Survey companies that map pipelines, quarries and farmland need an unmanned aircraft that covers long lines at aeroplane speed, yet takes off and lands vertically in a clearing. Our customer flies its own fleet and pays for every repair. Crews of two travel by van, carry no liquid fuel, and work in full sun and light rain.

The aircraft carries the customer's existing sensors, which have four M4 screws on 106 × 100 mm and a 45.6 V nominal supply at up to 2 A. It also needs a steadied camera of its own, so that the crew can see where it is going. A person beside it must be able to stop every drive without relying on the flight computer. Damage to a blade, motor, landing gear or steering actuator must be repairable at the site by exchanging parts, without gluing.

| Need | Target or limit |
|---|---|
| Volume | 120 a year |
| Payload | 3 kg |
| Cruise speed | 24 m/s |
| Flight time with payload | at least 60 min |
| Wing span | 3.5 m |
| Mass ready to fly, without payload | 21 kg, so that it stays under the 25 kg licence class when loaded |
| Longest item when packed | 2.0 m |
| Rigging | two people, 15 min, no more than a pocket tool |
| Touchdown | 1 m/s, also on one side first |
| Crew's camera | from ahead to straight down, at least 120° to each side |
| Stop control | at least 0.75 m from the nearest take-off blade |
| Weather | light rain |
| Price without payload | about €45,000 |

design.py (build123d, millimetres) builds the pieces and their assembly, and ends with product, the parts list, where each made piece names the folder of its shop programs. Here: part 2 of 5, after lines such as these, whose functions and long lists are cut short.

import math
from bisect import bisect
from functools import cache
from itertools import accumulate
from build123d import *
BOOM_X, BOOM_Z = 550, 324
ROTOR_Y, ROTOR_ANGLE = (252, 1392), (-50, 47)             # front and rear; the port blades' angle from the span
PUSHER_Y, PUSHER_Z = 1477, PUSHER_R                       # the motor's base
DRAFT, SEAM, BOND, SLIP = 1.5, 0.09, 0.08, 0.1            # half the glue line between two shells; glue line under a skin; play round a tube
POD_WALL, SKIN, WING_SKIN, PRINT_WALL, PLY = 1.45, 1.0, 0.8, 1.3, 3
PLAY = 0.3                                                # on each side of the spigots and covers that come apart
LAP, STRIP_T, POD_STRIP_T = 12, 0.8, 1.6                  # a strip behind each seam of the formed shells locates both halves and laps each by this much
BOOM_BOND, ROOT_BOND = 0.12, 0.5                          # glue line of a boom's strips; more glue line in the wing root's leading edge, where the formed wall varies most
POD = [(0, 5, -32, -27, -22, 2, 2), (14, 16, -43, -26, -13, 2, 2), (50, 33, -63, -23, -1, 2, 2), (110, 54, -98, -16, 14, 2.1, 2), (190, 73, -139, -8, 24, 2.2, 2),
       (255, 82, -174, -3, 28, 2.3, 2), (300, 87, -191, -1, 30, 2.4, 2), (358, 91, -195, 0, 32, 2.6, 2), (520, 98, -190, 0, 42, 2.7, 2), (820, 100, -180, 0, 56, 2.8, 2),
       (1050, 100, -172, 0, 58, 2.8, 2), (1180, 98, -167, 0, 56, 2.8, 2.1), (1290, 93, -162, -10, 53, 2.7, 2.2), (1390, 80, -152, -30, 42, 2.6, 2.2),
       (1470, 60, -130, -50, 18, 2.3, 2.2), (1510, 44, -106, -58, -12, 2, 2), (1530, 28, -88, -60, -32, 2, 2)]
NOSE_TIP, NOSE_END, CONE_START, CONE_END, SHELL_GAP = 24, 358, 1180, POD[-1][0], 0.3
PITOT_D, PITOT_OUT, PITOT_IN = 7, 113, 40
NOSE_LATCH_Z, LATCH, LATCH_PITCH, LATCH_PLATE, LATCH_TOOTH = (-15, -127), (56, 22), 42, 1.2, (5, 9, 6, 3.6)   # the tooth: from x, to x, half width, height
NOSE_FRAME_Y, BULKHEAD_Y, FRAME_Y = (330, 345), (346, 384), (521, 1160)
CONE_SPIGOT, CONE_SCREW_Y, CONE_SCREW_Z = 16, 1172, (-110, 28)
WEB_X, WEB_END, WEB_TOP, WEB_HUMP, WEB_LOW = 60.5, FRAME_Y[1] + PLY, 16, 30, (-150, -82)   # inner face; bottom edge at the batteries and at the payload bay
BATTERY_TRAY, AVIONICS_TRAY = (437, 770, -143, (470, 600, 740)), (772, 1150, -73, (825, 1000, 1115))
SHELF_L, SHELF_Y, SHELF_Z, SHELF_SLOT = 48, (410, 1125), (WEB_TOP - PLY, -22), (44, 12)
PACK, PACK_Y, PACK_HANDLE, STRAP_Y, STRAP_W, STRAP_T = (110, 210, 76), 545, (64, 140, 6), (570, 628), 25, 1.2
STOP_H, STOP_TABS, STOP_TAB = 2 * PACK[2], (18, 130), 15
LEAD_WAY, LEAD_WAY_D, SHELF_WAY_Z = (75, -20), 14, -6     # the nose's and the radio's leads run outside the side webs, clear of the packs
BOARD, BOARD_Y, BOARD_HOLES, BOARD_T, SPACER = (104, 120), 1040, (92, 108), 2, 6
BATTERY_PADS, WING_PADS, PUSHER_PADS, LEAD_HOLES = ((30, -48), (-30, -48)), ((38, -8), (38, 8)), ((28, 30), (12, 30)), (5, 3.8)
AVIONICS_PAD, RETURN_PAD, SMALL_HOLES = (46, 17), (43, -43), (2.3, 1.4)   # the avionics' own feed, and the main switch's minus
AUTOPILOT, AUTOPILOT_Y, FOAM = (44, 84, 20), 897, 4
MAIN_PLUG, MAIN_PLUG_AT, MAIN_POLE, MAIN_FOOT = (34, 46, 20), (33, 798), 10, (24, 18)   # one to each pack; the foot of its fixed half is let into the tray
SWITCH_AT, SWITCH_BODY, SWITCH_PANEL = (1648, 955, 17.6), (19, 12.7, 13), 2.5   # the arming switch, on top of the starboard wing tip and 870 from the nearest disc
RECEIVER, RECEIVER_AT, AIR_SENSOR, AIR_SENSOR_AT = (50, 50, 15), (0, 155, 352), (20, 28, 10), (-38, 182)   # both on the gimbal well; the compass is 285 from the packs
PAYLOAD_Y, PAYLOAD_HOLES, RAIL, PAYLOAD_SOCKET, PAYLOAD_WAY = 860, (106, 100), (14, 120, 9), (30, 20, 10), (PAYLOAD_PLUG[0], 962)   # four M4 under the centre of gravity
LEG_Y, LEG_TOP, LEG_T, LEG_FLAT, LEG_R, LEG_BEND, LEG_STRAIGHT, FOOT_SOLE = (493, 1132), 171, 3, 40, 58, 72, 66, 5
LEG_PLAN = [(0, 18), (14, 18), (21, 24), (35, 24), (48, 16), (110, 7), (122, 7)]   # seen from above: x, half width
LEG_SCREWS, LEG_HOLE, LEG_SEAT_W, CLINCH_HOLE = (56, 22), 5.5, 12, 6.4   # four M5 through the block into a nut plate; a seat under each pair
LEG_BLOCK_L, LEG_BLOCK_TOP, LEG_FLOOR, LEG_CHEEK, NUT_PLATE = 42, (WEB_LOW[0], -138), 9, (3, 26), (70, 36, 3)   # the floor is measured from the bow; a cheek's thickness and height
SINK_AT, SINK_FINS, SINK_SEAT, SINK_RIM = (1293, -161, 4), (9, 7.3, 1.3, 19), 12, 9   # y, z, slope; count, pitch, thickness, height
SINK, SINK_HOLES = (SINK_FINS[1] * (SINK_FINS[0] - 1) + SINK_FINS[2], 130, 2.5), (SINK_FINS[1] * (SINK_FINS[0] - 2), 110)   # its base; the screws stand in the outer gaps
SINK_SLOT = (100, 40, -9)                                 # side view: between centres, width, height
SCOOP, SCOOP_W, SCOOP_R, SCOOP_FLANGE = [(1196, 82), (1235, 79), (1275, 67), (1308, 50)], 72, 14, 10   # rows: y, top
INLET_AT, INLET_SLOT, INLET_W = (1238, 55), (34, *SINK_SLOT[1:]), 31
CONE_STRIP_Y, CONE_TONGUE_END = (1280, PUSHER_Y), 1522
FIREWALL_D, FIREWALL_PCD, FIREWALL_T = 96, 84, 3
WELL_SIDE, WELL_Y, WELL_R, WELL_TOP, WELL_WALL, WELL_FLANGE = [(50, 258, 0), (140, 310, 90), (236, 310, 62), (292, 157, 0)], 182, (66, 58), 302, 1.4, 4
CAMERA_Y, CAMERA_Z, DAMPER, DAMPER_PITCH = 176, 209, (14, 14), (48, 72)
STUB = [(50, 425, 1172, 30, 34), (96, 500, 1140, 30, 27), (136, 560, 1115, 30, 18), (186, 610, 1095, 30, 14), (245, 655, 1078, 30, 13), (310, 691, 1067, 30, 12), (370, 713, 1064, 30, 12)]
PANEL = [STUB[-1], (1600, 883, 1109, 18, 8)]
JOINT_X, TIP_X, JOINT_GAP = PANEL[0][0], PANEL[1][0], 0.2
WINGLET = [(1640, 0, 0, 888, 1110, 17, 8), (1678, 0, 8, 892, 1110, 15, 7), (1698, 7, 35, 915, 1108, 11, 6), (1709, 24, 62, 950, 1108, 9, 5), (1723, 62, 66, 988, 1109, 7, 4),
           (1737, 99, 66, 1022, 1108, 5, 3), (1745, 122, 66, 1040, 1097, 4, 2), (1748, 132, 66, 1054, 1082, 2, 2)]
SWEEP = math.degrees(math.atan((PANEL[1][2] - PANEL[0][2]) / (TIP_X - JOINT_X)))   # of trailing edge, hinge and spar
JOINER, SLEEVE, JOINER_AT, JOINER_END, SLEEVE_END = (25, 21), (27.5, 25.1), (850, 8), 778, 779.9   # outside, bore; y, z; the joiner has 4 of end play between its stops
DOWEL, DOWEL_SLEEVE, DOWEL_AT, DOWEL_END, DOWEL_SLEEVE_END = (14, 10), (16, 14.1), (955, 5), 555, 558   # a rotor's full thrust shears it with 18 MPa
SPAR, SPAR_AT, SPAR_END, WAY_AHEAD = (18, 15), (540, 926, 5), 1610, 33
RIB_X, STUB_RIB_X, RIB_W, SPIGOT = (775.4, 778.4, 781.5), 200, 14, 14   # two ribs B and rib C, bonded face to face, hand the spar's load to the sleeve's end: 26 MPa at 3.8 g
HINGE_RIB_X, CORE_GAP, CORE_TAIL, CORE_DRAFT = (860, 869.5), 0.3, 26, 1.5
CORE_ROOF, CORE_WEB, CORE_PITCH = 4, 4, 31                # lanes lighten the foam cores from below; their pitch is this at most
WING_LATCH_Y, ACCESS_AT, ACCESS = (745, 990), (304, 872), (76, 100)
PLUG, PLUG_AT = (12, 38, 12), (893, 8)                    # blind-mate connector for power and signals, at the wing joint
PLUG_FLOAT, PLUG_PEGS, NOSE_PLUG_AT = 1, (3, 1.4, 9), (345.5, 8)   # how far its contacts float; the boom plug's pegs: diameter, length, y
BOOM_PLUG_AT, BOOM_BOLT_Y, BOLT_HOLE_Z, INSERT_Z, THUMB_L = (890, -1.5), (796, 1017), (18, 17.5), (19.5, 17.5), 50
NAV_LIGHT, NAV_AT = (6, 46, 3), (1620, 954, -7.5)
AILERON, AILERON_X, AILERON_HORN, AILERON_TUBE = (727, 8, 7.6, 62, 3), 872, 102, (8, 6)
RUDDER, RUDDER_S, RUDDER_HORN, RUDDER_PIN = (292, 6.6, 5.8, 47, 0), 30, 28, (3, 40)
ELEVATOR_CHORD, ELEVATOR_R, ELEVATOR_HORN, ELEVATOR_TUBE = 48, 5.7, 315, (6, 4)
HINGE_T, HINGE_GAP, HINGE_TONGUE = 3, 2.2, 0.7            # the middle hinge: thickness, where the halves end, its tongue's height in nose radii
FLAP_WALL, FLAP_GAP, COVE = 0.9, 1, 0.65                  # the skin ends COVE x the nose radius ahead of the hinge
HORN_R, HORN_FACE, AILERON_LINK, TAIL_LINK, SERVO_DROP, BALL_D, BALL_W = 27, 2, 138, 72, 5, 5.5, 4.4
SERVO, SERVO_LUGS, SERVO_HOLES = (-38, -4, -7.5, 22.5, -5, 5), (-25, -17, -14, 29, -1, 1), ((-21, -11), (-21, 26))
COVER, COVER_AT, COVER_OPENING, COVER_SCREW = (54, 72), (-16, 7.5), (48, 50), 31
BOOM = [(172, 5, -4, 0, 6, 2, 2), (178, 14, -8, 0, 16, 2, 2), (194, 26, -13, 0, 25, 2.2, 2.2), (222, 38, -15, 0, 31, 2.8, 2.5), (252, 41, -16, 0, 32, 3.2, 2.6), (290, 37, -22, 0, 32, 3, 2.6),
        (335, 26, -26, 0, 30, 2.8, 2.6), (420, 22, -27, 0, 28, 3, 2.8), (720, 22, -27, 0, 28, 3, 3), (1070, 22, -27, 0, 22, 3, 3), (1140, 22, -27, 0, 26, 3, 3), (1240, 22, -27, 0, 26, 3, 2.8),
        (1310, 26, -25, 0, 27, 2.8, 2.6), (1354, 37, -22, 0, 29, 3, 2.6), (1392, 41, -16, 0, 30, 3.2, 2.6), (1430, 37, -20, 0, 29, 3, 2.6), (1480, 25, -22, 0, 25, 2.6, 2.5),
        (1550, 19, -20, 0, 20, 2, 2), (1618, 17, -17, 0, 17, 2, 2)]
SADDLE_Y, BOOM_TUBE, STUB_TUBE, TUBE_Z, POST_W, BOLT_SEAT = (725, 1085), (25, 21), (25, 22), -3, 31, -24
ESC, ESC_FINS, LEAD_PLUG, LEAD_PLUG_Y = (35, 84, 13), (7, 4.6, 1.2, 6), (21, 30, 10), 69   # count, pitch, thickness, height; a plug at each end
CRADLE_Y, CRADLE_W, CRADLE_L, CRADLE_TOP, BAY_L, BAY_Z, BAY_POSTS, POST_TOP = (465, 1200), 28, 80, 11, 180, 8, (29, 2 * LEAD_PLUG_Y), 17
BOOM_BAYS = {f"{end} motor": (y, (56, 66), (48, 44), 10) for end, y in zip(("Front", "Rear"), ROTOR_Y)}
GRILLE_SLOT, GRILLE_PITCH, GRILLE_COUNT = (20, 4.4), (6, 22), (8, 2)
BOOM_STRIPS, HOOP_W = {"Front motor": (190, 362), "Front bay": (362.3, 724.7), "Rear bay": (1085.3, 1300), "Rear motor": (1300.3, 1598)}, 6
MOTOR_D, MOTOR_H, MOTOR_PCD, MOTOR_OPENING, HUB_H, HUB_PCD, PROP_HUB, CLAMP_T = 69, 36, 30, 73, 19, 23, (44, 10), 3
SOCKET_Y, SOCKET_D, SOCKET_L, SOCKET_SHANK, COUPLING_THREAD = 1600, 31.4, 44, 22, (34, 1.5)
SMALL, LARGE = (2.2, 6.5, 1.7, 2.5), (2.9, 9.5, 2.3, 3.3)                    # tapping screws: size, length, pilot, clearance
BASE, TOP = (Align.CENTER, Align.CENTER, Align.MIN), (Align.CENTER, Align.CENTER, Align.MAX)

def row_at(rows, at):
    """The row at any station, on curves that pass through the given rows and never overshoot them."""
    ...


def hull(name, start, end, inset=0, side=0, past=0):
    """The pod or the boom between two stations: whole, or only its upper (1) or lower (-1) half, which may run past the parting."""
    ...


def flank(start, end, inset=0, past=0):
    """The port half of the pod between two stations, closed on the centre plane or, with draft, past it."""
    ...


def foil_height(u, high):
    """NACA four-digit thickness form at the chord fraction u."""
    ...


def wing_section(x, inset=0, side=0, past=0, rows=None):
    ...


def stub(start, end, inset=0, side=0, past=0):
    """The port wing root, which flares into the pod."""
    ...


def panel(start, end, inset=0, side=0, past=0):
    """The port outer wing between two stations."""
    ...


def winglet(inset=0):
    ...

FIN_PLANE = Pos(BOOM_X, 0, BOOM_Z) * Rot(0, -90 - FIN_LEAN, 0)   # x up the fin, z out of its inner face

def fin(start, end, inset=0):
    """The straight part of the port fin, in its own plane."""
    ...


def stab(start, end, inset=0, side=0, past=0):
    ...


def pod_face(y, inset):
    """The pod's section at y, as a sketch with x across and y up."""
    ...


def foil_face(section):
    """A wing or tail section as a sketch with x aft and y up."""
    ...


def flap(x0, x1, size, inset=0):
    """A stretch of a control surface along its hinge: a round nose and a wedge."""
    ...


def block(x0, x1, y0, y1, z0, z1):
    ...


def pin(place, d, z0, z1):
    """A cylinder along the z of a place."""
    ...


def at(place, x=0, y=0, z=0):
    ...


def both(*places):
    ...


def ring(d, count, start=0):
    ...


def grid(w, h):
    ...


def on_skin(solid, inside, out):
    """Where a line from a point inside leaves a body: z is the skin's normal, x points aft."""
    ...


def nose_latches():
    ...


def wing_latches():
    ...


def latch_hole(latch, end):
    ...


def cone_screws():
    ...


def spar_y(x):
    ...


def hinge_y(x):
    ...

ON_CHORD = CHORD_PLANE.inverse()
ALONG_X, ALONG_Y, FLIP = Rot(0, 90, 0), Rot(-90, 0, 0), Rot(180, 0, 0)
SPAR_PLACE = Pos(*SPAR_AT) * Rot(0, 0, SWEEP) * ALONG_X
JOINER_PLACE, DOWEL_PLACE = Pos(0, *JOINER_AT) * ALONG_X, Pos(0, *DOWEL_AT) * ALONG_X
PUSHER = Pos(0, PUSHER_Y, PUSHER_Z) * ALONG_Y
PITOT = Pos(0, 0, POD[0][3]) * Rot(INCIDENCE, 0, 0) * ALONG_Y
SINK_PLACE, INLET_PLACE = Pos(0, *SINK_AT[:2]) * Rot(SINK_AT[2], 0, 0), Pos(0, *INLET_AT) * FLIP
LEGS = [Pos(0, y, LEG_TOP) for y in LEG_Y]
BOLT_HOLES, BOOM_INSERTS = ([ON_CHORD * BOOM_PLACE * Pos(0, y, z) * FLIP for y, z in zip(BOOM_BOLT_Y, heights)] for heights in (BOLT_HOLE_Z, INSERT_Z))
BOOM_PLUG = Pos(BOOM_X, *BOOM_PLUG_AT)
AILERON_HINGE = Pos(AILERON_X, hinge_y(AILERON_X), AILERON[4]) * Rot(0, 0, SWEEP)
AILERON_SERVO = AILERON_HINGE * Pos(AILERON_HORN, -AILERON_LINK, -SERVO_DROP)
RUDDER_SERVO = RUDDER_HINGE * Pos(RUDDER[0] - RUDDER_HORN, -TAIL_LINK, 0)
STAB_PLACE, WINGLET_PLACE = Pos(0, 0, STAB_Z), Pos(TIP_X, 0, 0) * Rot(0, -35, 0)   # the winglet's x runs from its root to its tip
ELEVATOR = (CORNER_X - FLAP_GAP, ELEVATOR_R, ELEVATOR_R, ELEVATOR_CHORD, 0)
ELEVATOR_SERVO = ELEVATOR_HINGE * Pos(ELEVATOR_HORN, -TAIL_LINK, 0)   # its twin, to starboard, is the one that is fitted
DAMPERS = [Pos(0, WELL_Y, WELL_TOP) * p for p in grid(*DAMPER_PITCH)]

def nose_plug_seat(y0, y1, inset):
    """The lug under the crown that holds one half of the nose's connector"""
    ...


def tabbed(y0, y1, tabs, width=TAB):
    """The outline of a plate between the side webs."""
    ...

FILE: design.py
def make_battery_tray():
    with BuildPart() as tray:
        with BuildSketch():
            add(tabbed(*BATTERY_TRAY[:2], BATTERY_TRAY[3]))
            with Locations(*((s * WEB_X, y) for s in (1, -1) for y in STRAP_Y)):
                Rectangle(2 * WEB_X - PACK[0], STRAP_W + 2, mode=Mode.SUBTRACT)
            with Locations((0, PACK_Y + PACK[1] / 2 + PLY / 2)):  # for the strap that draws the packs against their stop
                Rectangle(STRAP_W + 2, PLY, mode=Mode.SUBTRACT)
            with Locations((0, PACK_Y + 54)), GridLocations(56, 108, 2, 3):
                SlotOverall(84, 26, rotation=90, mode=Mode.SUBTRACT)
        extrude(amount=PLY)
    return tray.part


def make_battery_stop():
    with BuildPart() as stop:
        with BuildSketch():
            add(tabbed(0, STOP_H, STOP_TABS, STOP_TAB))
            with Locations((0, STOP_H / 2)), GridLocations(62, STOP_H / 2, 2, 2):
                RectangleRounded(30, 50, 10, mode=Mode.SUBTRACT)
        extrude(amount=PLY)
    return stop.part


def make_avionics_tray():
    with BuildPart() as tray:
        with BuildSketch():
            add(tabbed(*AVIONICS_TRAY[:2], AVIONICS_TRAY[3]))
            with Locations((0, BOARD_Y)):
                RectangleRounded(64, 84, 12, mode=Mode.SUBTRACT)
                with Locations(*grid(*BOARD_HOLES)):
                    Circle(1.7, mode=Mode.SUBTRACT)
            with Locations(*((side * MAIN_PLUG_AT[0], MAIN_PLUG_AT[1] + MAIN_PLUG[1] / 4) for side in (1, -1))):
                Rectangle(*(size + 2 * SLIP for size in MAIN_FOOT), mode=Mode.SUBTRACT)
            with Locations(PAYLOAD_WAY):
                Circle(LEAD_WAY_D / 2, mode=Mode.SUBTRACT)
            with Locations((0, 1122)):
                SlotOverall(80, 26, mode=Mode.SUBTRACT)
        extrude(amount=PLY)
    return tray.part


RAIL_X = WEB_X - RAIL[0] / 2


def make_payload_rail():
    """Bonded under the avionics tray and to a side web; the payload is screwed to its two inserts"""
    with BuildPart() as rail:
        Box(*RAIL, align=TOP)
        with Locations((0, 0, -RAIL[2])):
            Box(RAIL[0], PAYLOAD_HOLES[1] - 20, RAIL[2] - 4, align=BASE, mode=Mode.SUBTRACT)
        with Locations((PAYLOAD_HOLES[0] / 2 - RAIL_X, 0)), GridLocations(0, PAYLOAD_HOLES[1], 1, 2):
            Hole(2.5)
    return rail.part


def make_shelf():
    with BuildPart() as shelf:
        with BuildSketch():
            add(tabbed(-SHELF_L / 2, SHELF_L / 2, [0]))
            SlotOverall(*SHELF_SLOT, mode=Mode.SUBTRACT)   # the radio's sockets are in its underside
        extrude(amount=PLY)
    return shelf.part


def leg_block(k):
    """A hardpoint inside the belly. Two seats reach through the skin to the bow; shoulders and cheeks hand its load to the side webs"""
    y0, y1, top, leg = FRAME_Y[k] - LEG_BLOCK_L, FRAME_Y[k], LEG_BLOCK_TOP[k] - BOND, ON_CHORD * LEGS[k]
    cheek, (front, back) = WEB_X + PLY + SLIP, (at(leg, z=LEG_FLOOR).Y + end * (NUT_PLATE[1] / 2 + PLAY) for end in (-1, 1))
    belly = lambda inset: hull("pod", y0 - 20, y1 + 20, POD_WALL + inset, -1)
    with BuildPart() as hardpoint:
        add(block(-cheek - LEG_CHEEK[0], cheek + LEG_CHEEK[0], y0, y1, -220, top + LEG_CHEEK[1]))
        add(belly(BOND), mode=Mode.INTERSECT)
        add([block(-cheek, cheek, y0 - 1, y1 + 1, top, 0), block(-WEB_X, WEB_X, front, back, -220, 0) & leg * block(-70, 70, -30, 30, LEG_FLOOR, 60) & belly(2)], mode=Mode.SUBTRACT)
        with BuildSketch(leg), GridLocations(LEG_SCREWS[0], 0, 2, 1):
            SlotCenterToCenter(LEG_SCREWS[1], LEG_SEAT_W, rotation=90)
        extrude(amount=LEG_FLOOR - 1)
        add([pin(leg * p, LEG_HOLE, -1, LEG_FLOOR + 1) for p in grid(*LEG_SCREWS)], mode=Mode.SUBTRACT)
    return hardpoint.part


def make_front_leg_block():
    return leg_block(0)


def make_rear_leg_block():
    return leg_block(1)


def make_nut_plate():
    """Lies on a leg block's floor and holds four clinch nuts. At 1 m/s, on one side and with drift, the worst screw pulls with under 1.5 kN, where it bears 8"""
    with BuildPart() as plate:
        with BuildSketch():
            RectangleRounded(*NUT_PLATE[:2], 4)
            RectangleRounded(NUT_PLATE[0] - 32, NUT_PLATE[1] - 12, 6, mode=Mode.SUBTRACT)
            with Locations(*grid(*LEG_SCREWS)):
                Circle(CLINCH_HOLE / 2, mode=Mode.SUBTRACT)
        extrude(amount=NUT_PLATE[2])
    return plate.part


KNEE = Pos(LEG_FLAT, 0, -LEG_T / 2 - LEG_R) * Rot(0, LEG_BEND, 0) * Pos(0, 0, LEG_R)
FOOT = KNEE * Pos(LEG_STRAIGHT, 0, 0) * ALONG_X


def make_leg_bow():
    """A leaf that tapers with its bending moment and flares round its screws. It is hardened after it is rolled.
    It springs only while its feet slide outward, which also damps it, so they are polyethylene glides."""
    with BuildPart() as bow:
        with BuildLine():
            Line((0, 0, -LEG_T / 2), (LEG_FLAT, 0, -LEG_T / 2))
            TangentArc((LEG_FLAT, 0, -LEG_T / 2), KNEE.position, tangent=(1, 0, 0))
            Line(KNEE.position, FOOT.position)
        with BuildSketch(Plane.YZ), Locations((0, -LEG_T / 2)):
            Rectangle(2 * max(half for _, half in LEG_PLAN) + 2, LEG_T)
        sweep()
        with BuildSketch():
            Polygon(*((x, -half) for x, half in LEG_PLAN), *LEG_PLAN[::-1], align=None)
        extrude(amount=150, both=True, mode=Mode.INTERSECT)
        mirror(about=Plane.YZ)
        with Locations(*grid(*LEG_SCREWS)):
            Hole(LEG_HOLE / 2, 10)
    return bow.part


def make_foot():
    with BuildPart() as foot:
        with Locations((0, 0, FOOT_SOLE)):
            Box(LEG_T + 4, 2 * LEG_PLAN[-1][1] + 4, FOOT_SOLE + 12, align=TOP)
        fillet(foot.edges().group_by(Axis.Z)[-1] + foot.edges().filter_by(Axis.Z), 2.5)
        Box(LEG_T, 2 * LEG_PLAN[-1][1], 15, align=TOP, mode=Mode.SUBTRACT)
    return foot.part


def well_region(grow):
    """The part of the chin that the liner takes up."""
    corners = [c[:2] for c in WELL_SIDE]
    with BuildPart() as region:
        with BuildSketch(Plane.YZ) as side:
            Polygon(*corners[::-1], (corners[0][0], corners[-1][1]), align=None)
            for y, z, r in WELL_SIDE[1:3]:
                fillet(side.vertices().sort_by_distance((y, z))[0], r)
            if grow:
                offset(amount=grow, kind=Kind.INTERSECTION)
        extrude(amount=110, both=True)
    return ON_CHORD * region.part


def well(wall):
    return ON_CHORD * Solid.make_cone(WELL_R[0] + wall + 6, WELL_R[1] + wall, 120 + wall, Plane((0, WELL_Y, WELL_TOP - 120)))


def chin(inset):
    return hull("pod", 60, 320, inset)


NOSE_SPAN, CONE_SPAN = (NOSE_TIP + SHELL_GAP, NOSE_END - SHELL_GAP), (CONE_START + SHELL_GAP, CONE_END)


def flank_shell(span, thinning):
    """thinning: what the wall loses at the bottom of the draw."""
    with BuildPart() as shell:
        add(Pos(SEAM, 0, 0) * flank(*span))
        add(Pos(thinning, 0, 0) * flank(span[0] - 2, span[1] + 2, POD_WALL - SEAM, 1), mode=Mode.SUBTRACT)
    return shell.part


def nose_holes():
    return [latch_hole(p, -1) for p in nose_latches()]


@cache
def make_port_nose_shell():
    with BuildPart() as shell:
        add(flank_shell(NOSE_SPAN, 0.1))
        add([well_region(0.15), *(pin(p, LARGE[3], -5, 3) for p in nose_holes())], mode=Mode.SUBTRACT)
    return shell.part


def behind_seam(y0, y1, side):
    """The band along the crown (1) or the keel (-1) of the nose or the tail cone that a strip or tongue takes up."""
    return block(-LAP, LAP, y0, y1, *sorted((min(row_at(POD, y)[3] for y in (y0, y1)), side * 250)))


def crown_strip(y0, y1):
    with BuildPart() as strip:
        add(behind_seam(y0, y1, 1))
        add(hull("pod", y0 - 2, y1 + 2, POD_WALL + BOND), mode=Mode.INTERSECT)
        add(hull("pod", y0 - 4, y1 + 4, POD_WALL + BOND + STRIP_T), mode=Mode.SUBTRACT)
    return strip.part


def make_nose_strip():
    return crown_strip(PITOT_IN + PLAY, NOSE_FRAME_Y[0] - PLAY)


def make_nose_tip():
    """Carries the pitot probe; the two nose shells are bonded on its spigot, and on a tongue that runs along the keel to the liner."""
    end = WELL_SIDE[1][0]
    with BuildPart() as tip:
        add(hull("pod", NOSE_TIP - 2, end, POD_WALL + BOND))
        add([block(-90, 90, PITOT_IN, end + 1, -150, 50).cut(behind_seam(PITOT_IN - 1, end + 2, -1)), well_region(WELL_FLANGE + PLAY)], mode=Mode.SUBTRACT)
        add(hull("pod", 0, NOSE_TIP))
        add(hull("pod", NOSE_TIP - 6, end + 2, POD_WALL + 1.6).cut(pin(PITOT, PITOT_D + 4, 0, PITOT_IN + 5)), mode=Mode.SUBTRACT)
        add(pin(PITOT, PITOT_D + 2 * SLIP, -5, PITOT_IN + 5), mode=Mode.SUBTRACT)
    return tip.part


def make_nose_frame():
    """Bonded inside the nose's rim, with a tongue along the keel to the liner; the latches' keepers are screwed to it."""
    (y0, y1), start, screws = NOSE_FRAME_Y, WELL_SIDE[-1][0] - 20, both(*nose_holes())
    with BuildPart() as frame:
        add(hull("pod", start, y1, POD_WALL + BOND))
        add([block(-120, 120, start - 1, y0, -220, 50).cut(behind_seam(start - 2, y0 + 1, -1)), well_region(WELL_FLANGE + PLAY)], mode=Mode.SUBTRACT)
        add(hull("pod", start - 2, y1 + 2, POD_WALL + 1.8).cut(*(pin(p, 9, -11, 0) for p in screws)), mode=Mode.SUBTRACT)
        add(nose_plug_seat(y1 - PLUG[2], y1 - 0.5, POD_WALL + 1))
        add([pin(p, LARGE[2], -10, 1) for p in screws], mode=Mode.SUBTRACT)
    return frame.part


def make_well_liner():
    """The blue chin: a bezel flush with the nose, a flange that is bonded behind the shells, and the well that the gimbal hangs in."""
    with BuildPart() as liner:
        add((chin(0) & well_region(0)).cut(chin(PRINT_WALL)))
        add((chin(PRINT_WALL / 2) & well_region(-0.5)).cut(well_region(-2.5)).cut(chin(POD_WALL + PRINT_WALL / 2)))
        add((chin(POD_WALL + BOND) & well_region(WELL_FLANGE)).cut(well_region(-3)).cut(chin(POD_WALL + PRINT_WALL)))
        add(well(WELL_WALL) & chin(PRINT_WALL * 0.7))
        add([pin(ON_CHORD * p, 9, 0, 6) for p in DAMPERS])
        stand, (w, l) = ON_CHORD * Pos(*RECEIVER_AT), (size / 2 - 8 for size in RECEIVER[:2])   # carries the satellite receiver
        add([stand * block(-w, w, -l, l, -2, 0), *(stand * block(x - 0.8, x + 0.8, -l, l - 4, WELL_TOP - RECEIVER_AT[2], -1) for x in (-10, 10))])
        add(well(0), mode=Mode.SUBTRACT)
        add([*(pin(ON_CHORD * p, 4, -1, 8) for p in DAMPERS), pin(ON_CHORD * Pos(0, CAMERA_Y, WELL_TOP), 10, -1, 8)], mode=Mode.SUBTRACT)
    return liner.part


SINK_OPENING = SINK_FINS[1] * (SINK_FINS[0] - 1) / 2 + 1.2   # half its width
CONE_OPENINGS = {"heat sink opening": (SINK_PLACE, SINK_SLOT, SINK_OPENING), "air inlet": (INLET_PLACE, INLET_SLOT, INLET_W / 2)}


@cache
def make_port_cone_shell():
    with BuildPart() as shell:
        add(flank_shell(CONE_SPAN, 0.15))
        add(pin(Pos(0, CONE_END, POD[-1][3]) * ALONG_Y, 2 * (POD[-1][1] - POD_WALL - 0.07), -5, 1), mode=Mode.SUBTRACT)
        for place, slot, half_width in CONE_OPENINGS.values():
            with BuildSketch(Plane(place * Plane.YZ.location)), Locations((0, slot[2])):
                SlotCenterToCenter(*slot[:2])
            extrude(amount=half_width, mode=Mode.SUBTRACT)
    return shell.part


def make_cone_strip():
    return crown_strip(*CONE_STRIP_Y)


def scoop_body(inset):
    """The scoop's hood, or the air inside it; its lower half lies in the cone."""
    with BuildPart() as hood:
        for k, (y, top) in enumerate(SCOOP):
            with BuildSketch(Plane.XZ.offset((0 if k else inset) - y)), Locations((0, top - inset)):
                RectangleRounded(SCOOP_W - 2 * inset, 60, SCOOP_R - inset, align=(Align.CENTER, Align.MAX))
        loft()
    return hood.part


def make_air_scoop():
    """Bonded by its flange over the inlet in the cone's crown, where it also straps the seam"""
    y0, y1 = SCOOP[0][0], SCOOP[-1][0] + SCOOP_FLANGE / 2
    crown = lambda inset: hull("pod", y0 - 20, y1 + 20, inset, 1)
    with BuildPart() as scoop:
        with BuildSketch(Plane.XY.offset(20)), Locations((0, (y0 + y1) / 2)):
            RectangleRounded(SCOOP_W + 2 * SCOOP_FLANGE, y1 - y0, SCOOP_FLANGE - 2)
        extrude(amount=50)
        add(crown(-PRINT_WALL), mode=Mode.INTERSECT)
        add(scoop_body(0))
        add([crown(-SLIP), scoop_body(PRINT_WALL), block(-50, 50, y0 - 5, y1 + 5, -30, 20)], mode=Mode.SUBTRACT)
    return scoop.part


def make_cone_spigot():
    """Bonded into the tail cone's front, and screwed into the pod."""
    y0 = CONE_SPAN[0]
    with BuildPart() as spigot:
        add(hull("pod", y0, y0 + CONE_SPIGOT - 4, POD_WALL + BOND))
        with BuildSketch(Plane.XZ.offset(-y0)):
            add(pod_face(CONE_START, POD_WALL + PLAY))
        extrude(amount=CONE_SPIGOT)
        with BuildSketch(Plane.XZ.offset(-y0)):
            add(pod_face(CONE_START, POD_WALL + 2.2))
        extrude(amount=CONE_SPIGOT + 1, both=True, mode=Mode.SUBTRACT)
        add([pin(p, 8, -10, -POD_WALL - 1.2) for p in cone_screws()])
        add([pin(p, LARGE[2], -11, 0) for p in cone_screws()], mode=Mode.SUBTRACT)
    return spigot.part


def make_motor_bulkhead():
    """Bonded into the tail cone, with a tongue aft along each seam; the firewall is screwed to its front."""
    motor, span = ON_CHORD * PUSHER, (PUSHER_Y - 15, CONE_TONGUE_END + 2)
    bosses, tongues = [motor * p for p in ring(FIREWALL_PCD, 4, 45)], block(-LAP, LAP, PUSHER_Y + 8, CONE_TONGUE_END, -200, 50)
    with BuildPart() as bulkhead:
        add([pin(motor, 200, 0, 12), tongues])
        add(hull("pod", *span, POD_WALL + BOND), mode=Mode.INTERSECT)
        add((hull("pod", *span, POD_WALL + 1.6) & pin(motor, 200, 2.5, 60)).cut(*(pin(p, 10, 0, 10) for p in bosses)), mode=Mode.SUBTRACT)
        add([pin(motor, MOTOR_OPENING, -1, 13), *(pin(p, 5, -1, 9) for p in bosses)], mode=Mode.SUBTRACT)
    return bulkhead.part


def make_sink_frame():
    """Bonded round the opening in the tail cone's belly, with a tongue along the keel each way; the heat sink is screwed up against its four lugs from outside, and rain drains round it."""
    w, h, seat = SINK_OPENING + SINK_RIM, SINK[1] / 2, SINK_SEAT + SINK[2]
    y0, y1 = CONE_SPAN[0] + CONE_SPIGOT - 4 + PLAY, CONE_STRIP_Y[1]
    with BuildPart() as frame:
        add(behind_seam(y0, y1, -1).cut(hull("pod", y0 - 4, y1 + 4, POD_WALL + BOND + STRIP_T)))
        add([SINK_PLACE * block(-w, w, -h - 3, h + 3, -10, SINK_SEAT), SINK_PLACE * block(-w + SINK_RIM, w - SINK_RIM, -h - SINK_RIM, h + SINK_RIM, -10, SINK_SEAT * 2 / 3)])
        add(hull("pod", y0 - 2, y1 + 2, POD_WALL + BOND), mode=Mode.INTERSECT)
        for p in grid(*SINK_HOLES):
            out = math.copysign(1, p.position.X)
            add(SINK_PLACE * p * block(*sorted((-4 * out, 11 * out)), -5, 5, SINK_SEAT - 1, seat + 8.5))
        add(SINK_PLACE * block(-SINK_OPENING, SINK_OPENING, -h - 0.5, h + 0.5, -20, seat), mode=Mode.SUBTRACT)
        add([pin(SINK_PLACE * p, LARGE[2], seat - 1, seat + 10) for p in grid(*SINK_HOLES)], mode=Mode.SUBTRACT)
    return frame.part


def make_firewall():
    with BuildPart() as wall:
        with BuildSketch():
            Circle(FIREWALL_D / 2)
            Circle(7, mode=Mode.SUBTRACT)
            with Locations(*ring(MOTOR_PCD, 4, 45), *ring(FIREWALL_PCD, 4, 45)):
                Circle(2.25, mode=Mode.SUBTRACT)
            with PolarLocations(31, 4):  # cooling air and the motor's leads
                Circle(11, mode=Mode.SUBTRACT)
        extrude(amount=FIREWALL_T)
    return wall.part


def sink_outline():
    count, pitch, thick, high = SINK_FINS
    fins = [(x + s * thick / 2, z) for x in (pitch * (k - (count - 1) / 2) for k in range(count)) for s, z in ((-1, 0), (-1, -high), (1, -high), (1, 0))]
    return [*fins[1:-1], (SINK[0] / 2, SINK[2]), (-SINK[0] / 2, SINK[2])]

def make_heat_sink():
    """Its fins stand in the airstream under the tail cone and cool the pusher's controller."""
    with BuildPart() as sink:
        with BuildSketch(Plane.XZ):
            Polygon(*sink_outline(), align=None)
        extrude(amount=SINK[1] / 2, both=True)
        with Locations(*grid(*SINK_HOLES)):
            Hole(LARGE[3] / 2, 5)
    return sink.part


def make_power_board():
    with BuildPart() as board:
        with BuildSketch():
            RectangleRounded(*BOARD, 4)
            with Locations(*grid(*BOARD_HOLES)):
                Circle(1.6, mode=Mode.SUBTRACT)
            with Locations(*BATTERY_PADS):
                Circle(LEAD_HOLES[0] / 2, mode=Mode.SUBTRACT)
            with Locations(*PUSHER_PADS, *((side * x, y) for x, y in WING_PADS for side in (1, -1))):
                Circle(LEAD_HOLES[1] / 2, mode=Mode.SUBTRACT)
            for xy, hole in zip((AVIONICS_PAD, RETURN_PAD), SMALL_HOLES):
                with Locations(xy):
                    Circle(hole / 2, mode=Mode.SUBTRACT)
        extrude(amount=BOARD_T)
    return board.part


def make_autopilot_pad():
    with BuildPart() as pad:
        with BuildSketch():
            RectangleRounded(AUTOPILOT[0] - 4, AUTOPILOT[1] - 4, 4)
        extrude(amount=FOAM)
    return pad.part


# ================================================================ wing
def rib_blank(body, x0, x1, inset, web_at, bosses, end):
    """A printed rib: a web at one side, a rim under the skins, and solid bosses."""
    pocket = (x0 + 2.5, x1 + 1) if web_at == x0 else (x0 - 1, x1 - 2.5)
    nose = max(row_at(STUB if body is stub else PANEL, x)[1] for x in (x0, x1)) + 3.5
    with BuildPart() as rib:
        add(body(x0, x1, inset))
        add(block(x0 - 5, x1 + 5, nose, end, -40, 40), mode=Mode.INTERSECT)
        add((body(*pocket, inset + 1.6) & block(x0 - 5, x1 + 5, nose + 4, end - 3, -40, 40)).cut(*bosses), mode=Mode.SUBTRACT)
    return rib.part


def joint_rib(body, x0, x1, inset, end):
    """The rib on one side (end -1 or 1) of the wing joint, with the latches' bosses and the plug's seat."""
    face, screws = (x1 if end < 0 else x0), [latch_hole(p, end) for p in wing_latches()]
    seat = lambda grow, reach: Pos(face, *PLUG_AT) * block(-reach, reach, -PLUG[1] / 2 - grow, PLUG[1] / 2 + grow, -PLUG[2] / 2 - grow, PLUG[2] / 2 + grow)
    bosses = [pin(JOINER_PLACE, SLEEVE[0] + 5, x0 - 5, x1 + 5), pin(DOWEL_PLACE, DOWEL_SLEEVE[0] + 6, x0 - 5, x1 + 5), seat(2, 20)]
    if end < 0:  # solid between the two joiners
        bosses = [block(x0 - 5, x1 + 5, JOINER_AT[0] - 17, DOWEL_AT[0] + 12, -40, 40)]
    reach = sorted((face + end * 2, face + end * (LATCH_PITCH / 2 + 5)))
    with BuildPart() as rib:
        add(rib_blank(body, x0, x1, inset, face, bosses, 1040))
        for y in WING_LATCH_Y:
            add(body(*reach, inset + 0.06) & block(reach[0] - 1, reach[1] + 1, y - 6, y + 6, -20, 7))
        add([pin(JOINER_PLACE, SLEEVE[0] + 2 * SLIP, x0 - 6, x1 + 6), pin(DOWEL_PLACE, (DOWEL if end < 0 else DOWEL_SLEEVE)[0] + 2 * SLIP, x0 - 6, x1 + 6), seat(SLIP, 21)], mode=Mode.SUBTRACT)
        add([pin(p, LARGE[2], -10, 1) for p in screws], mode=Mode.SUBTRACT)
    return rib.part


@cache
def make_port_stub_end_rib():
    return joint_rib(stub, JOINT_X - RIB_W, JOINT_X + JOINT_GAP, POD_WALL + BOND, -1)


@cache
def make_port_root_rib():
    return joint_rib(panel, JOINT_X + JOINT_GAP, JOINT_X + RIB_W, WING_SKIN + BOND, 1)


@cache
def make_port_boom_rib():
    """The hardpoint that the boom is bolted to. It also takes the ends of the spar and of the rear joiner."""
    x0, x1 = BOOM_X - RIB_W, BOOM_X + RIB_W
    seat = lambda grow, z0, z1: BOOM_PLUG * block(-PLUG[0] / 2 - grow, PLUG[0] / 2 + grow, -PLUG[1] / 2 - grow, PLUG[1] / 2 + grow, z0, z1)
    bosses = [block(x0 - 5, x1 + 5, JOINER_AT[0] - 17, DOWEL_AT[0] + 12, -40, 40), *(block(x0 - 5, x1 - 4, p.position.Y - 9, p.position.Y + 9, -40, 40) for p in BOOM_INSERTS)]
    with BuildPart() as rib:
        add(rib_blank(panel, x0, x1, WING_SKIN + BOND, x0, bosses, 1040))
        add([pin(JOINER_PLACE, SLEEVE[0] + 2 * SLIP, x0 - 6, x1 + 6), pin(DOWEL_PLACE, DOWEL_SLEEVE[0] + 2 * SLIP, x0 - 6, DOWEL_SLEEVE_END + SLIP), pin(SPAR_PLACE, SPAR[0] + 2 * SLIP, 0, 40)], mode=Mode.SUBTRACT)
        add([seat(SLIP, -1, PLUG[2]), seat(PLUG_FLOAT + 2 * SLIP, -20, 0), BOOM_PLUG * block(-20, 0, -15, 15, 1, 11), BOOM_PLUG * block(-20, 20, -8, 14, 15, 23)], mode=Mode.SUBTRACT)
        for p in BOOM_INSERTS:
            add([pin(p, 7, -13, 1), pin(p, 12, 0, 6)], mode=Mode.SUBTRACT)
    return rib.part


def cove_y(x):
    """The front face of the spar that closes the wing ahead of the aileron."""
    return hinge_y(x) - AILERON[1] - FLAP_GAP - PLY


HINGE_RIB_Y = spar_y(HINGE_RIB_X[0]) - SPAR[0] / 2 - 3


@cache
def make_port_hinge_rib():
    """Reaches from the spar to the aileron's inner bearing."""
    x0, x1 = HINGE_RIB_X
    axis = AILERON_HINGE * ALONG_X
    bosses = [pin(SPAR_PLACE, SPAR[0] + 5, 300, 350), block(x0 - 5, x1 + 5, cove_y(x0) - 3, 1100, -20, 20)]
    with BuildPart() as rib:
        add(rib_blank(panel, x0, x1, WING_SKIN + BOND, x1, bosses, hinge_y(x0) + 20))
        add([pin(SPAR_PLACE, SPAR[0] + 2 * SLIP, 300, 350), pin(axis, AILERON_TUBE[0] + 0.4, -10.5, 5), block(x0 - 5, x1 + 5, 700, HINGE_RIB_Y, -40, 40)], mode=Mode.SUBTRACT)
    return rib.part


def wing_rib(x):
    _, lead, trail, up, down = row_at(PANEL, x)
    spar, mid = spar_y(x), (up - down) / 2
    with BuildPart() as rib:
        with BuildSketch():
            add(foil_face(wing_section(x + PLY / 2, WING_SKIN + BOND)))
            with Locations((lead + 4, 0)):
                Rectangle(trail - lead - 34, 80, align=(Align.MIN, Align.CENTER), mode=Mode.INTERSECT)
            holes = [(spar, SPAR_AT[2], SPAR[0] + 3 * SLIP), (spar - WAY_AHEAD, mid, 10), (lead + 0.13 * (trail - lead), mid * 0.9, (up + down) * 0.5)]
            holes += [(*JOINER_AT, SLEEVE[0] + 2 * SLIP)] if x < SLEEVE_END else []   # the rib after the sleeve is the joiner's stop
            for y, z, d in holes:
                with Locations((y, z)):
                    Circle(d / 2, mode=Mode.SUBTRACT)
        extrude(amount=PLY)
    return rib.part


def make_wing_rib_b():
    return wing_rib(RIB_X[1])


def make_wing_rib_c():
    return wing_rib(RIB_X[2])


def channel(a, b, width, top, crown):
    """A drafted groove in a core's underside from a to b; crown is the radius of its upper corners."""
    run, r, flare = Vector(*b) - Vector(*a), width / 2, 40 * math.tan(math.radians(CORE_DRAFT))
    with BuildPart() as groove:
        with BuildSketch(Plane(Vector(*a), Vector(-run.Y, run.X).normalized(), run)), Locations((0, top - crown)):
            SlotOverall(width, 2 * crown) if crown < r else Circle(r)
            Polygon((-r, 0), (-r - flare, -40), (r + flare, -40), (r, 0), align=None)
        extrude(amount=run.length)
    return groove.part


CORE_SPANS = {"inner": (JOINT_X + LATCH_PITCH / 2 + 6, BOOM_X - RIB_W - CORE_GAP), "middle": (BOOM_X + RIB_W + CORE_GAP, RIB_X[0] - PLY / 2 - CORE_GAP),
              "outer": (RIB_X[2] + PLY / 2 + CORE_GAP, TIP_X - SPIGOT - CORE_GAP)}


def core_tail(which, x):
    return cove_y(x) - CORE_GAP if which == "outer" else row_at(PANEL, x)[2] - CORE_TAIL


def core_lanes(which):
    """Pockets ahead of the tubes and behind them; they leave a roof under the upper skin and webs down to the lower one."""
    def fields(x):
        ahead = spar_y(x) - WAY_AHEAD - 7 if which == "outer" else JOINER_AT[0] - SLEEVE[0] / 2
        behind = DOWEL_AT[0] + DOWEL_SLEEVE[0] / 2 if which == "inner" else spar_y(x) + SPAR[0] / 2
        return (row_at(PANEL, x)[1] + 10, ahead - CORE_WEB), (behind + CORE_WEB, core_tail(which, x) - CORE_WEB)

    (start, end), servo_x = CORE_SPANS[which], at(AILERON_SERVO).X
    bays = [(start, HINGE_RIB_X[0]), (servo_x + 20, (servo_x + end) / 2), ((servo_x + end) / 2 - CORE_WEB, end)] if which == "outer" else [(start, end)]
    with BuildPart() as lanes:
        with BuildSketch(Plane.XY.offset(-15)):
            for x0, x1 in ((a + CORE_WEB + 1, b - CORE_WEB - 1) for a, b in bays):
                for inner, outer in zip(fields(x0), fields(x1)):
                    count = math.ceil((inner[1] - inner[0]) / CORE_PITCH)
                    for k in range(count):
                        (a0, b0), (a1, b1) = ([y0 + (y1 - y0) * (k + side) / count + (0.5 - side) * CORE_WEB for side in (0, 1)] for y0, y1 in (inner, outer))
                        Polygon((x0, a0), (x1, a1), (x1, b1), (x0, b0), align=None)
        extrude(amount=45, taper=CORE_DRAFT)
        add(panel(start, end, WING_SKIN + CORE_ROOF, 1, 20), mode=Mode.INTERSECT)
    return lanes.solids()


def core_channels(which):
    """The room that a core leaves for tubes, leads and the servo."""
    ends, bay = (CORE_SPANS[which][0] - 5, CORE_SPANS[which][1] + 5), at(AILERON_SERVO * Pos(*COVER_AT))

    def for_tube(size, y, z):
        r = size[0] / 2 + SLIP
        return channel(*((x, y or spar_y(x)) for x in ends), 2 * r, z + r, r)

    def for_leads(width, top):
        return channel(*((x, spar_y(x) - WAY_AHEAD + 2) for x in ends), width, top, 4)

    if which == "inner":
        return [for_tube(SLEEVE, *JOINER_AT), for_tube(DOWEL_SLEEVE, *DOWEL_AT), for_leads(PLUG[1] + 2, 19.5)]
    if which == "middle":
        return [for_tube(SLEEVE, *JOINER_AT), for_tube(SPAR, None, SPAR_AT[2]), for_leads(18, 19.5)]
    return [for_tube(SPAR, None, SPAR_AT[2]), for_leads(18, 10.5), channel((bay.X - COVER[0] / 2 - 22, bay.Y), (bay.X + COVER[0] / 2 + 8, bay.Y), COVER[1] + 16, 7, 4)]


def wing_core(which):
    """Rigid foam between two ribs, bonded to both skins and across their seam: the upper skin then buckles at about 20 MPa, where 3.8 g and 30 K of sun give 12"""
    x0, x1 = CORE_SPANS[which]
    with BuildPart() as core:
        with BuildSketch():
            Polygon((x0, 600), (x1, 600), *((x, core_tail(which, x)) for x in (x1, x0)), align=None)
            with Locations((HINGE_RIB_X[0] - CORE_GAP, HINGE_RIB_Y - CORE_GAP)):
                Rectangle(HINGE_RIB_X[1] - HINGE_RIB_X[0] + 2 * CORE_GAP, 200, align=Align.MIN, mode=Mode.SUBTRACT)
        extrude(amount=40, both=True, taper=CORE_DRAFT)
        add(panel(x0 - 2, x1 + 2, WING_SKIN + BOND), mode=Mode.INTERSECT)
        add([*core_channels(which), *core_lanes(which)], mode=Mode.SUBTRACT)
    return core.part


@cache
def make_port_inner_core():
    return wing_core("inner")


@cache
def make_port_middle_core():
    return wing_core("middle")


@cache
def make_port_outer_core():
    return wing_core("outer")


def make_stub_rib():
    _, lead, trail, up, down = row_at(STUB, STUB_RIB_X)
    with BuildPart() as rib:
        with BuildSketch():
            add(foil_face(wing_section(STUB_RIB_X + PLY / 2, POD_WALL + BOND)))
            with Locations((lead + 2 * LAP, 0)):  # the seam strip passes ahead of it
                Rectangle(trail - lead - 2 * LAP - 44, 80, align=(Align.MIN, Align.CENTER), mode=Mode.INTERSECT)
            with Locations(JOINER_AT):
                Circle(SLEEVE[0] / 2 + SLIP, mode=Mode.SUBTRACT)
            with Locations(DOWEL_AT):
                Circle(DOWEL[0] / 2 + SLIP, mode=Mode.SUBTRACT)
            with Locations((PLUG_AT[0] + 6, 7), (lead + 85, 8), (lead + 160, 8)):
                SlotOverall(56, 20, mode=Mode.SUBTRACT)
        extrude(amount=PLY)
    return rib.part


COVE_PLACE = AILERON_HINGE * Pos(0, -AILERON[1] - FLAP_GAP, -AILERON[4]) * Plane.XZ.location


def make_cove_spar():
    ends = []
    for s in (-2.5, AILERON[0] - SPIGOT - 0.5):
        point = at(COVE_PLACE, s)
        _, lead, trail, up, down = row_at(PANEL, point.X)
        ends.append([(s, side * (foil_height((point.Y - lead) / (trail - lead), high) - WING_SKIN - BOND)) for side, high in ((-1, down), (1, up))])
    with BuildPart() as spar:
        with BuildSketch():
            Polygon(ends[0][0], *ends[1], ends[0][1], align=None)
            with Locations((AILERON[0] / 2, AILERON[4])):
                Rectangle(HINGE_T + 2 * SLIP, HINGE_TONGUE * AILERON[1] + 2 * SLIP, mode=Mode.SUBTRACT)
        extrude(amount=PLY)
    return spar.part


PANEL_SPAN = (JOINT_X + 2 * JOINT_GAP, TIP_X - JOINT_GAP)
AILERON_CUT = (-FLAP_GAP, -COVE * AILERON[1])              # the corner of the aileron's cut-out, from its hinge
BOOM_SLOT, BOOM_BOLT_HOLE = (16, 44), 12


def wing_skin(side):
    with BuildPart() as skin:
        add(Pos(0, 0, side * SEAM) * panel(*PANEL_SPAN, 0, side))
        add(panel(PANEL_SPAN[0] - 2, PANEL_SPAN[1] + 2, WING_SKIN - SEAM, side), mode=Mode.SUBTRACT)
        with BuildSketch(AILERON_HINGE), Locations(AILERON_CUT):
            Rectangle(800, 100, align=Align.MIN)
        extrude(amount=30, both=True, mode=Mode.SUBTRACT)
        if side < 0:
            with BuildSketch(AILERON_SERVO), Locations(COVER_AT):
                RectangleRounded(*COVER, 6)
            with BuildSketch(BOOM_PLUG):
                RectangleRounded(*BOOM_SLOT, 3)
            extrude(amount=30, both=True, mode=Mode.SUBTRACT)
            add([pin(p, d, -5, 5) for p, d in wing_holes()], mode=Mode.SUBTRACT)
    return skin.part


def wing_holes():
    return [*((latch_hole(p, 1), LARGE[3]) for p in wing_latches()), *((p, BOOM_BOLT_HOLE) for p in BOLT_HOLES)]


@cache
def make_port_upper_skin():
    return wing_skin(1)


@cache
def make_port_lower_skin():
    return wing_skin(-1)


@cache
def wing_tip():
    """The port winglet where it stands on the wing."""
    axis, nav = AILERON_HINGE * ALONG_X, Pos(*NAV_AT)
    reach = (SPAR_END - SPAR_AT[0]) / math.cos(math.radians(SWEEP))
    pocket = panel(TIP_X - SPIGOT - 1, TIP_X + 3, WING_SKIN + 1.6) & block(TIP_X - 20, TIP_X + 5, PANEL[1][1] + 9, cove_y(TIP_X) - 1, -30, 30)
    room = winglet(PRINT_WALL) & block(TIP_X + 2, 1800, 800, 1200, -30, WINGLET[-3][1] - 10)
    bosses = [block(TIP_X - 20, SPAR_END + 2, spar_y(TIP_X) - 12, spar_y(TIP_X) + 12, -30, 30), nav * block(-9, 6, -26, 26, -10, 4), block(TIP_X, TIP_X + 14, cove_y(TIP_X) - 1, 1200, -30, 30)]
    with BuildPart() as tip:
        add(winglet())
        add(panel(TIP_X - SPIGOT, TIP_X + 2, WING_SKIN + BOND) & block(TIP_X - 20, TIP_X + 5, PANEL[1][1] + 4, cove_y(TIP_X) + PLY, -30, 30))
        add([room.cut(*bosses), pocket.cut(*bosses)], mode=Mode.SUBTRACT)
        add([pin(SPAR_PLACE, SPAR[0] + 2 * SLIP, reach - 40, reach), pin(axis, AILERON_TUBE[0] + 0.4, AILERON[0] - 2, AILERON[0] + 13)], mode=Mode.SUBTRACT)
        with Locations(nav * Pos(0, 0, NAV_LIGHT[2] - 0.5)):
            Box(NAV_LIGHT[0] + 0.3, NAV_LIGHT[1] + 0.3, 8, align=TOP, mode=Mode.SUBTRACT)
        add(pin(nav * Pos(0, -17, 0), 4, 0, 10), mode=Mode.SUBTRACT)
    return tip.part


def make_port_winglet():
    with BuildPart() as tip:
        add(WINGLET_PLACE.inverse() * wing_tip())
    return tip.part


def make_starboard_winglet():
    with BuildPart() as tip:
        add(make_port_winglet())
        with Locations(WINGLET_PLACE.inverse() * Pos(*SWITCH_AT)):  # level seat for the arming switch, with the standard 19.2 x 12.9 cut-out
            Box(25, 19, SWITCH_PANEL, align=TOP)
            Box(19.2, 12.9, 8, mode=Mode.SUBTRACT)
    return mirror(tip.part, Plane.YZ)


def flush_cover(skin, wall, size, screws, corner):
    """A cover that lies flush in the underside of a skin, about the origin, with a level seat for each screw."""
    with BuildPart() as cover:
        with BuildSketch():
            RectangleRounded(size[0] - 2 * PLAY, size[1] - 2 * PLAY, corner)
        extrude(amount=-30)
        add(skin(0), mode=Mode.INTERSECT)
        add(skin(wall), mode=Mode.SUBTRACT)
        add([pin(p, 5.6, -0.9, 0) for p in screws])
        add([pin(p, SMALL[3], -4, 1) for p in screws], mode=Mode.SUBTRACT)
    return cover.part


def cover_screws(skin, pitch):
    return [Pos(on_skin(skin(0), (0, y, 0), (0, 0, -1)).position - Vector(0, 0, 0.45)) * FLIP for y in (-pitch, pitch)]


def cover_ledge(skin, wall, size, opening, screws):
    """The frame that is bonded inside a skin to carry a flush cover."""
    with BuildPart() as ledge:
        with BuildSketch():
            RectangleRounded(size[0] + 10, size[1] + 10, 8)
            RectangleRounded(*opening, 3, mode=Mode.SUBTRACT)
        extrude(amount=-30)
        add(skin(wall + BOND), mode=Mode.INTERSECT)
        add(skin(wall + 1.5), mode=Mode.SUBTRACT)
        add([pin(p, 6, -7.5, -wall - 1.15) for p in screws])
        add([pin(p, SMALL[2], -8, 0) for p in screws], mode=Mode.SUBTRACT)
    return ledge.part


def access_skin(inset):
    return Pos(-ACCESS_AT[0], -ACCESS_AT[1], 0) * stub(ACCESS_AT[0] - 55, ACCESS_AT[0] + 55, inset)


@cache
def access_screws():
    return cover_screws(access_skin, ACCESS[1] / 2 - 5)


@cache
def make_port_access_cover():
    return flush_cover(access_skin, POD_WALL, ACCESS, access_screws(), 8)


@cache
def make_port_access_frame():
    return cover_ledge(access_skin, POD_WALL, ACCESS, (ACCESS[0] - 8, ACCESS[1] - 22), access_screws())


# ================================================================ control surfaces and their servos
def bay_skin(name):
    """The skin round a servo, about the middle of its cover."""
    servo, body = {"aileron": (AILERON_SERVO, lambda inset: panel(900, 1020, inset)), "rudder": (RUDDER_SERVO, lambda inset: FIN_PLANE * fin(5, 160, inset)),
                   "elevator": (ELEVATOR_SERVO, lambda inset: STAB_PLACE * stab(250, 350, inset))}[name]
    return lambda inset: (servo * Pos(*COVER_AT)).inverse() * body(inset)


@cache
def bay_screws(name):
    return cover_screws(bay_skin(name), COVER_SCREW)


def servo_cover(name):
    """Carries the servo on two posts, which stand on a pad that fills the frame's opening; the arm reaches out through the slot."""
    skin, shaft, wall = bay_skin(name), Pos(-COVER_AT[0], -COVER_AT[1]), WING_SKIN if name == "aileron" else SKIN
    with BuildPart() as cover:
        with BuildSketch():
            RectangleRounded(COVER_OPENING[0] - 2 * PLAY, COVER_OPENING[1] - 2 * PLAY, 3)
        extrude(amount=-30)
        add(skin(wall / 2), mode=Mode.INTERSECT)
        add(skin(wall + 1.3), mode=Mode.SUBTRACT)
        add(flush_cover(skin, wall, COVER, bay_screws(name), 6))
        for hole in SERVO_HOLES:
            post = shaft * Pos(*hole, SERVO_LUGS[4])
            add(pin(post, 6, -20, 0) & skin(wall / 2))
            add(pin(post, SMALL[2], -5, 1), mode=Mode.SUBTRACT)
        with BuildSketch(shaft):
            RectangleRounded(6, 22, 2)
        extrude(amount=-30, mode=Mode.SUBTRACT)
    return cover.part


@cache
def make_port_aileron_cover():
    return servo_cover("aileron")


@cache
def make_port_rudder_cover():
    return servo_cover("rudder")


def make_elevator_cover():
    return mirror(servo_cover("elevator"), Plane.YZ)


@cache
def make_port_servo_frame():
    return cover_ledge(bay_skin("aileron"), WING_SKIN, COVER, COVER_OPENING, bay_screws("aileron"))


def make_elevator_servo_frame():
    return mirror(cover_ledge(bay_skin("elevator"), SKIN, COVER, COVER_OPENING, bay_screws("elevator")), Plane.YZ)


def control_surface(x0, x1, size, bore, horn=None, bore_depth=None):
    """A hollow control surface about its hinge; powder leaves by a hole in each end."""
    r, axis = size[1], ALONG_X
    with BuildPart() as surface:
        add(flap(x0, x1, size))
        end = (bore_depth or 7) + 3
        ribs = [block(x - 1, x + 1, -20, 14, -20, 20) for x in ((x0 + x1) / 2, *([horn] if horn else []))]
        add(flap(x0 + 2, x1 - 2, size, FLAP_WALL).cut(block(x0, x0 + end, -20, r, -20, 20), block(x1 - end, x1, -20, r, -20, 20), *ribs), mode=Mode.SUBTRACT)
        if horn:
            with BuildSketch(Plane.YZ.offset(horn - 2.5)):
                Polygon((1.5, 1 - r), (-3.8, -HORN_R + 1), (3.3, -HORN_R - 2), (24, -0.45 * r - size[4] / 2), align=None)
                with Locations((0, -HORN_R)):
                    Circle(4.2)
                    Circle(2, mode=Mode.SUBTRACT)
            extrude(amount=4.5)
        bores = [(x0 - 1, x0 + bore_depth), (x1 - bore_depth, x1 + 1)] if bore_depth else [(x0 - 1, x1 + 1)]
        add([pin(axis, bore, *span) for span in bores], mode=Mode.SUBTRACT)
        add([pin(Pos(x, r + 4, -size[4] / 5) * axis, 5, -3, 3) for x in (x0, x1)], mode=Mode.SUBTRACT)
    return surface.part


def middle_hinge(r, tube_d):
    """Bears a surface's tube between its two halves; the tongue is bonded into the cove spar"""
    with BuildPart() as lug:
        with BuildSketch(Plane.YZ):
            Circle(r - 0.8)
            Rectangle(r + FLAP_GAP, 1.1 * r, align=(Align.MAX, Align.CENTER))
            Rectangle(r + FLAP_GAP + PLY - SLIP, HINGE_TONGUE * r, align=(Align.MAX, Align.CENTER))
            Circle(tube_d / 2 + 0.2, mode=Mode.SUBTRACT)
        extrude(amount=HINGE_T / 2, both=True)
    return lug.part


def make_aileron_hinge():
    return middle_hinge(AILERON[1], AILERON_TUBE[0])


def make_elevator_hinge():
    return middle_hinge(ELEVATOR_R, ELEVATOR_TUBE[0])


@cache
def make_port_inner_aileron():
    return control_surface(0, AILERON[0] / 2 - HINGE_GAP, AILERON, AILERON_TUBE[0] + 2 * SLIP, AILERON_HORN)


@cache
def make_port_outer_aileron():
    return control_surface(AILERON[0] / 2 + HINGE_GAP, AILERON[0] - 1.5, AILERON, AILERON_TUBE[0] + 2 * SLIP)


@cache
def make_port_rudder():
    return control_surface(0, RUDDER[0], (RUDDER[0], RUDDER[2], RUDDER[1], *RUDDER[3:]), RUDDER_PIN[0] + 0.3, RUDDER[0] - RUDDER_HORN, 15)


def make_port_elevator():
    return control_surface(HINGE_GAP, ELEVATOR[0], ELEVATOR, ELEVATOR_TUBE[0] + 2 * SLIP)


def make_starboard_elevator():
    return mirror(control_surface(HINGE_GAP, ELEVATOR[0], ELEVATOR, ELEVATOR_TUBE[0] + 2 * SLIP, ELEVATOR_HORN), Plane.YZ)


# ================================================================ booms
LOWER_SPAN, FRONT_SPAN, REAR_SPAN = (BOOM[0][0], BOOM[-1][0]), (BOOM[0][0], SADDLE_Y[0] - SHELL_GAP), (SADDLE_Y[1] + SHELL_GAP, BOOM[-1][0])
BOLT_OPENING = 24


def boom_inside(span):
    """The stations of a shell's hollow, which is closed at the boom's nose."""
    return span[0] + SKIN + 0.2 if span[0] == BOOM[0][0] else span[0] - 3, span[1] + 3


def boom_shell(span, side):
    with BuildPart() as shell:
        add(Pos(0, 0, side * SEAM) * hull("boom", *span, 0, side))
        add(hull("boom", *boom_inside(span), SKIN - SEAM, side), mode=Mode.SUBTRACT)
    return shell.part


def boom_openings():
    return [*((y, MOTOR_OPENING) for y in ROTOR_Y), *((y, BOLT_OPENING) for y in BOOM_BOLT_Y)]


def make_boom_shell():
    with BuildPart() as shell:
        add(boom_shell(LOWER_SPAN, -1))
        add([pin(Pos(0, y), d, -40, 1) for y, d in boom_openings()], mode=Mode.SUBTRACT)
    return shell.part


def boom_windows(span):
    return [(y, size) for y, size, *_ in BOOM_BAYS.values() if span[0] < y < span[1]]


def controller_bay(span):
    return next((y - BAY_L / 2, y + BAY_L / 2) for y in CRADLE_Y if span[0] < y < span[1])


def boom_cover(span):
    with BuildPart() as cover:
        add(boom_shell(span, 1))
        with BuildSketch():
            for y, size in boom_windows(span):
                with Locations((0, y)):
                    RectangleRounded(*size, 6)
        extrude(amount=40, mode=Mode.SUBTRACT)
        add(block(-40, 40, *controller_bay(span), BAY_Z, 50), mode=Mode.SUBTRACT)
    return cover.part


def make_front_boom_cover():
    return boom_cover(FRONT_SPAN)


def make_rear_boom_cover():
    return boom_cover(REAR_SPAN)


def boom_lining(span, bands):
    """What a strip behind the boom's skin has within some bands."""
    with BuildPart() as lining:
        add(bands)
        add(hull("boom", *boom_inside(span), SKIN + BOOM_BOND), mode=Mode.INTERSECT)
        add(hull("boom", *boom_inside(span), SKIN + BOOM_BOND + STRIP_T), mode=Mode.SUBTRACT)
    return lining.part


def boom_strip(name):
    """Bonded into a cover first; its two sides then enter the shell as tongues"""
    (y0, y1), tube_way = BOOM_STRIPS[name], BOOM_TUBE[0] / 2 + PLAY
    bands = [block(-50, 50, y0, y1, -LAP, LAP), *(block(-50, 50, y, y + HOOP_W, 0, 50) for y in (y0, y1 - HOOP_W))]
    if y0 < ROTOR_Y[0]:  # in the shallow nose they meet at the keel
        bands.append(block(-50, 50, y0, ROTOR_Y[0], -40, 0))
    with BuildPart() as strip:
        add(boom_lining(FRONT_SPAN if y0 < SADDLE_Y[0] else REAR_SPAN, bands))
        add([*(pin(Pos(0, y), MOTOR_OPENING, -40, 0) for y in ROTOR_Y), *(block(-40, 40, y - BAY_L / 2, y + BAY_L / 2, BAY_Z, 50) for y in CRADLE_Y),
             block(-tube_way, tube_way, ROTOR_Y[0], SOCKET_Y, -40, 0)], mode=Mode.SUBTRACT)
    return strip.part


def make_front_motor_strip():
    return boom_strip("Front motor")


def make_front_bay_strip():
    return boom_strip("Front bay")


def make_rear_bay_strip():
    return boom_strip("Rear bay")


def make_rear_motor_strip():
    return boom_strip("Rear motor")


def bay_place(name):
    return Pos(0, BOOM_BAYS[name][0], BOOM_BAYS[name][3]) * FLIP


def boom_skin(name):
    y = BOOM_BAYS[name][0]
    return lambda inset: bay_place(name).inverse() * hull("boom", y - 62, y + 62, inset, 1)


@cache
def boom_screws(name):
    return cover_screws(boom_skin(name), BOOM_BAYS[name][1][1] / 2 - 5)


def boom_hatch(name):
    with BuildPart() as hatch:
        add(flush_cover(boom_skin(name), SKIN, BOOM_BAYS[name][1], boom_screws(name), 6))
        with BuildSketch(), GridLocations(*GRILLE_PITCH, *GRILLE_COUNT):
            SlotOverall(*GRILLE_SLOT, rotation=90)
        extrude(amount=-30, mode=Mode.SUBTRACT)
    return hatch.part


def boom_frame(name, gap):
    return cover_ledge(boom_skin(name), SKIN + gap, *BOOM_BAYS[name][1:3], boom_screws(name))


def make_front_motor_hatch():
    return boom_hatch("Front motor")


def make_front_motor_frame():
    return boom_frame("Front motor", BOOM_BOND)


def make_rear_motor_hatch():
    return boom_hatch("Rear motor")


def make_rear_motor_frame():
    return boom_frame("Rear motor", BOND / 2)


def controller_hatch(y):
    """The boom's top over a controller and its plugs, with a window for the fins. It is screwed to the cradle's posts"""
    half, posts = BAY_L / 2 - PLAY, [p * Pos(0, 0, POST_TOP) for p in grid(*BAY_POSTS)]
    top = lambda inset: Pos(0, -y, 0) * hull("boom", y - BAY_L / 2 - 4, y + BAY_L / 2 + 4, inset, 1)
    with BuildPart() as hatch:
        add(block(-40, 40, -half, half, BAY_Z + PLAY, 50))
        add(top(0), mode=Mode.INTERSECT)
        add(top(PRINT_WALL).cut(*(pin(p, 7.4, 0, 20) for p in posts)), mode=Mode.SUBTRACT)
        with BuildSketch():
            RectangleRounded(ESC[0] + 2 * PLAY, ESC[1] + 2 * PLAY, 2)
        extrude(amount=50, mode=Mode.SUBTRACT)
        add([pin(p, d, z, 20) for p in posts for d, z in ((SMALL[3], -1), (4.8, PRINT_WALL))], mode=Mode.SUBTRACT)
    return hatch.part


def make_front_controller_hatch():
    return controller_hatch(CRADLE_Y[0])


def make_rear_controller_hatch():
    return controller_hatch(CRADLE_Y[1])


TUBE_AXIS = Pos(0, 0, TUBE_Z) * ALONG_Y
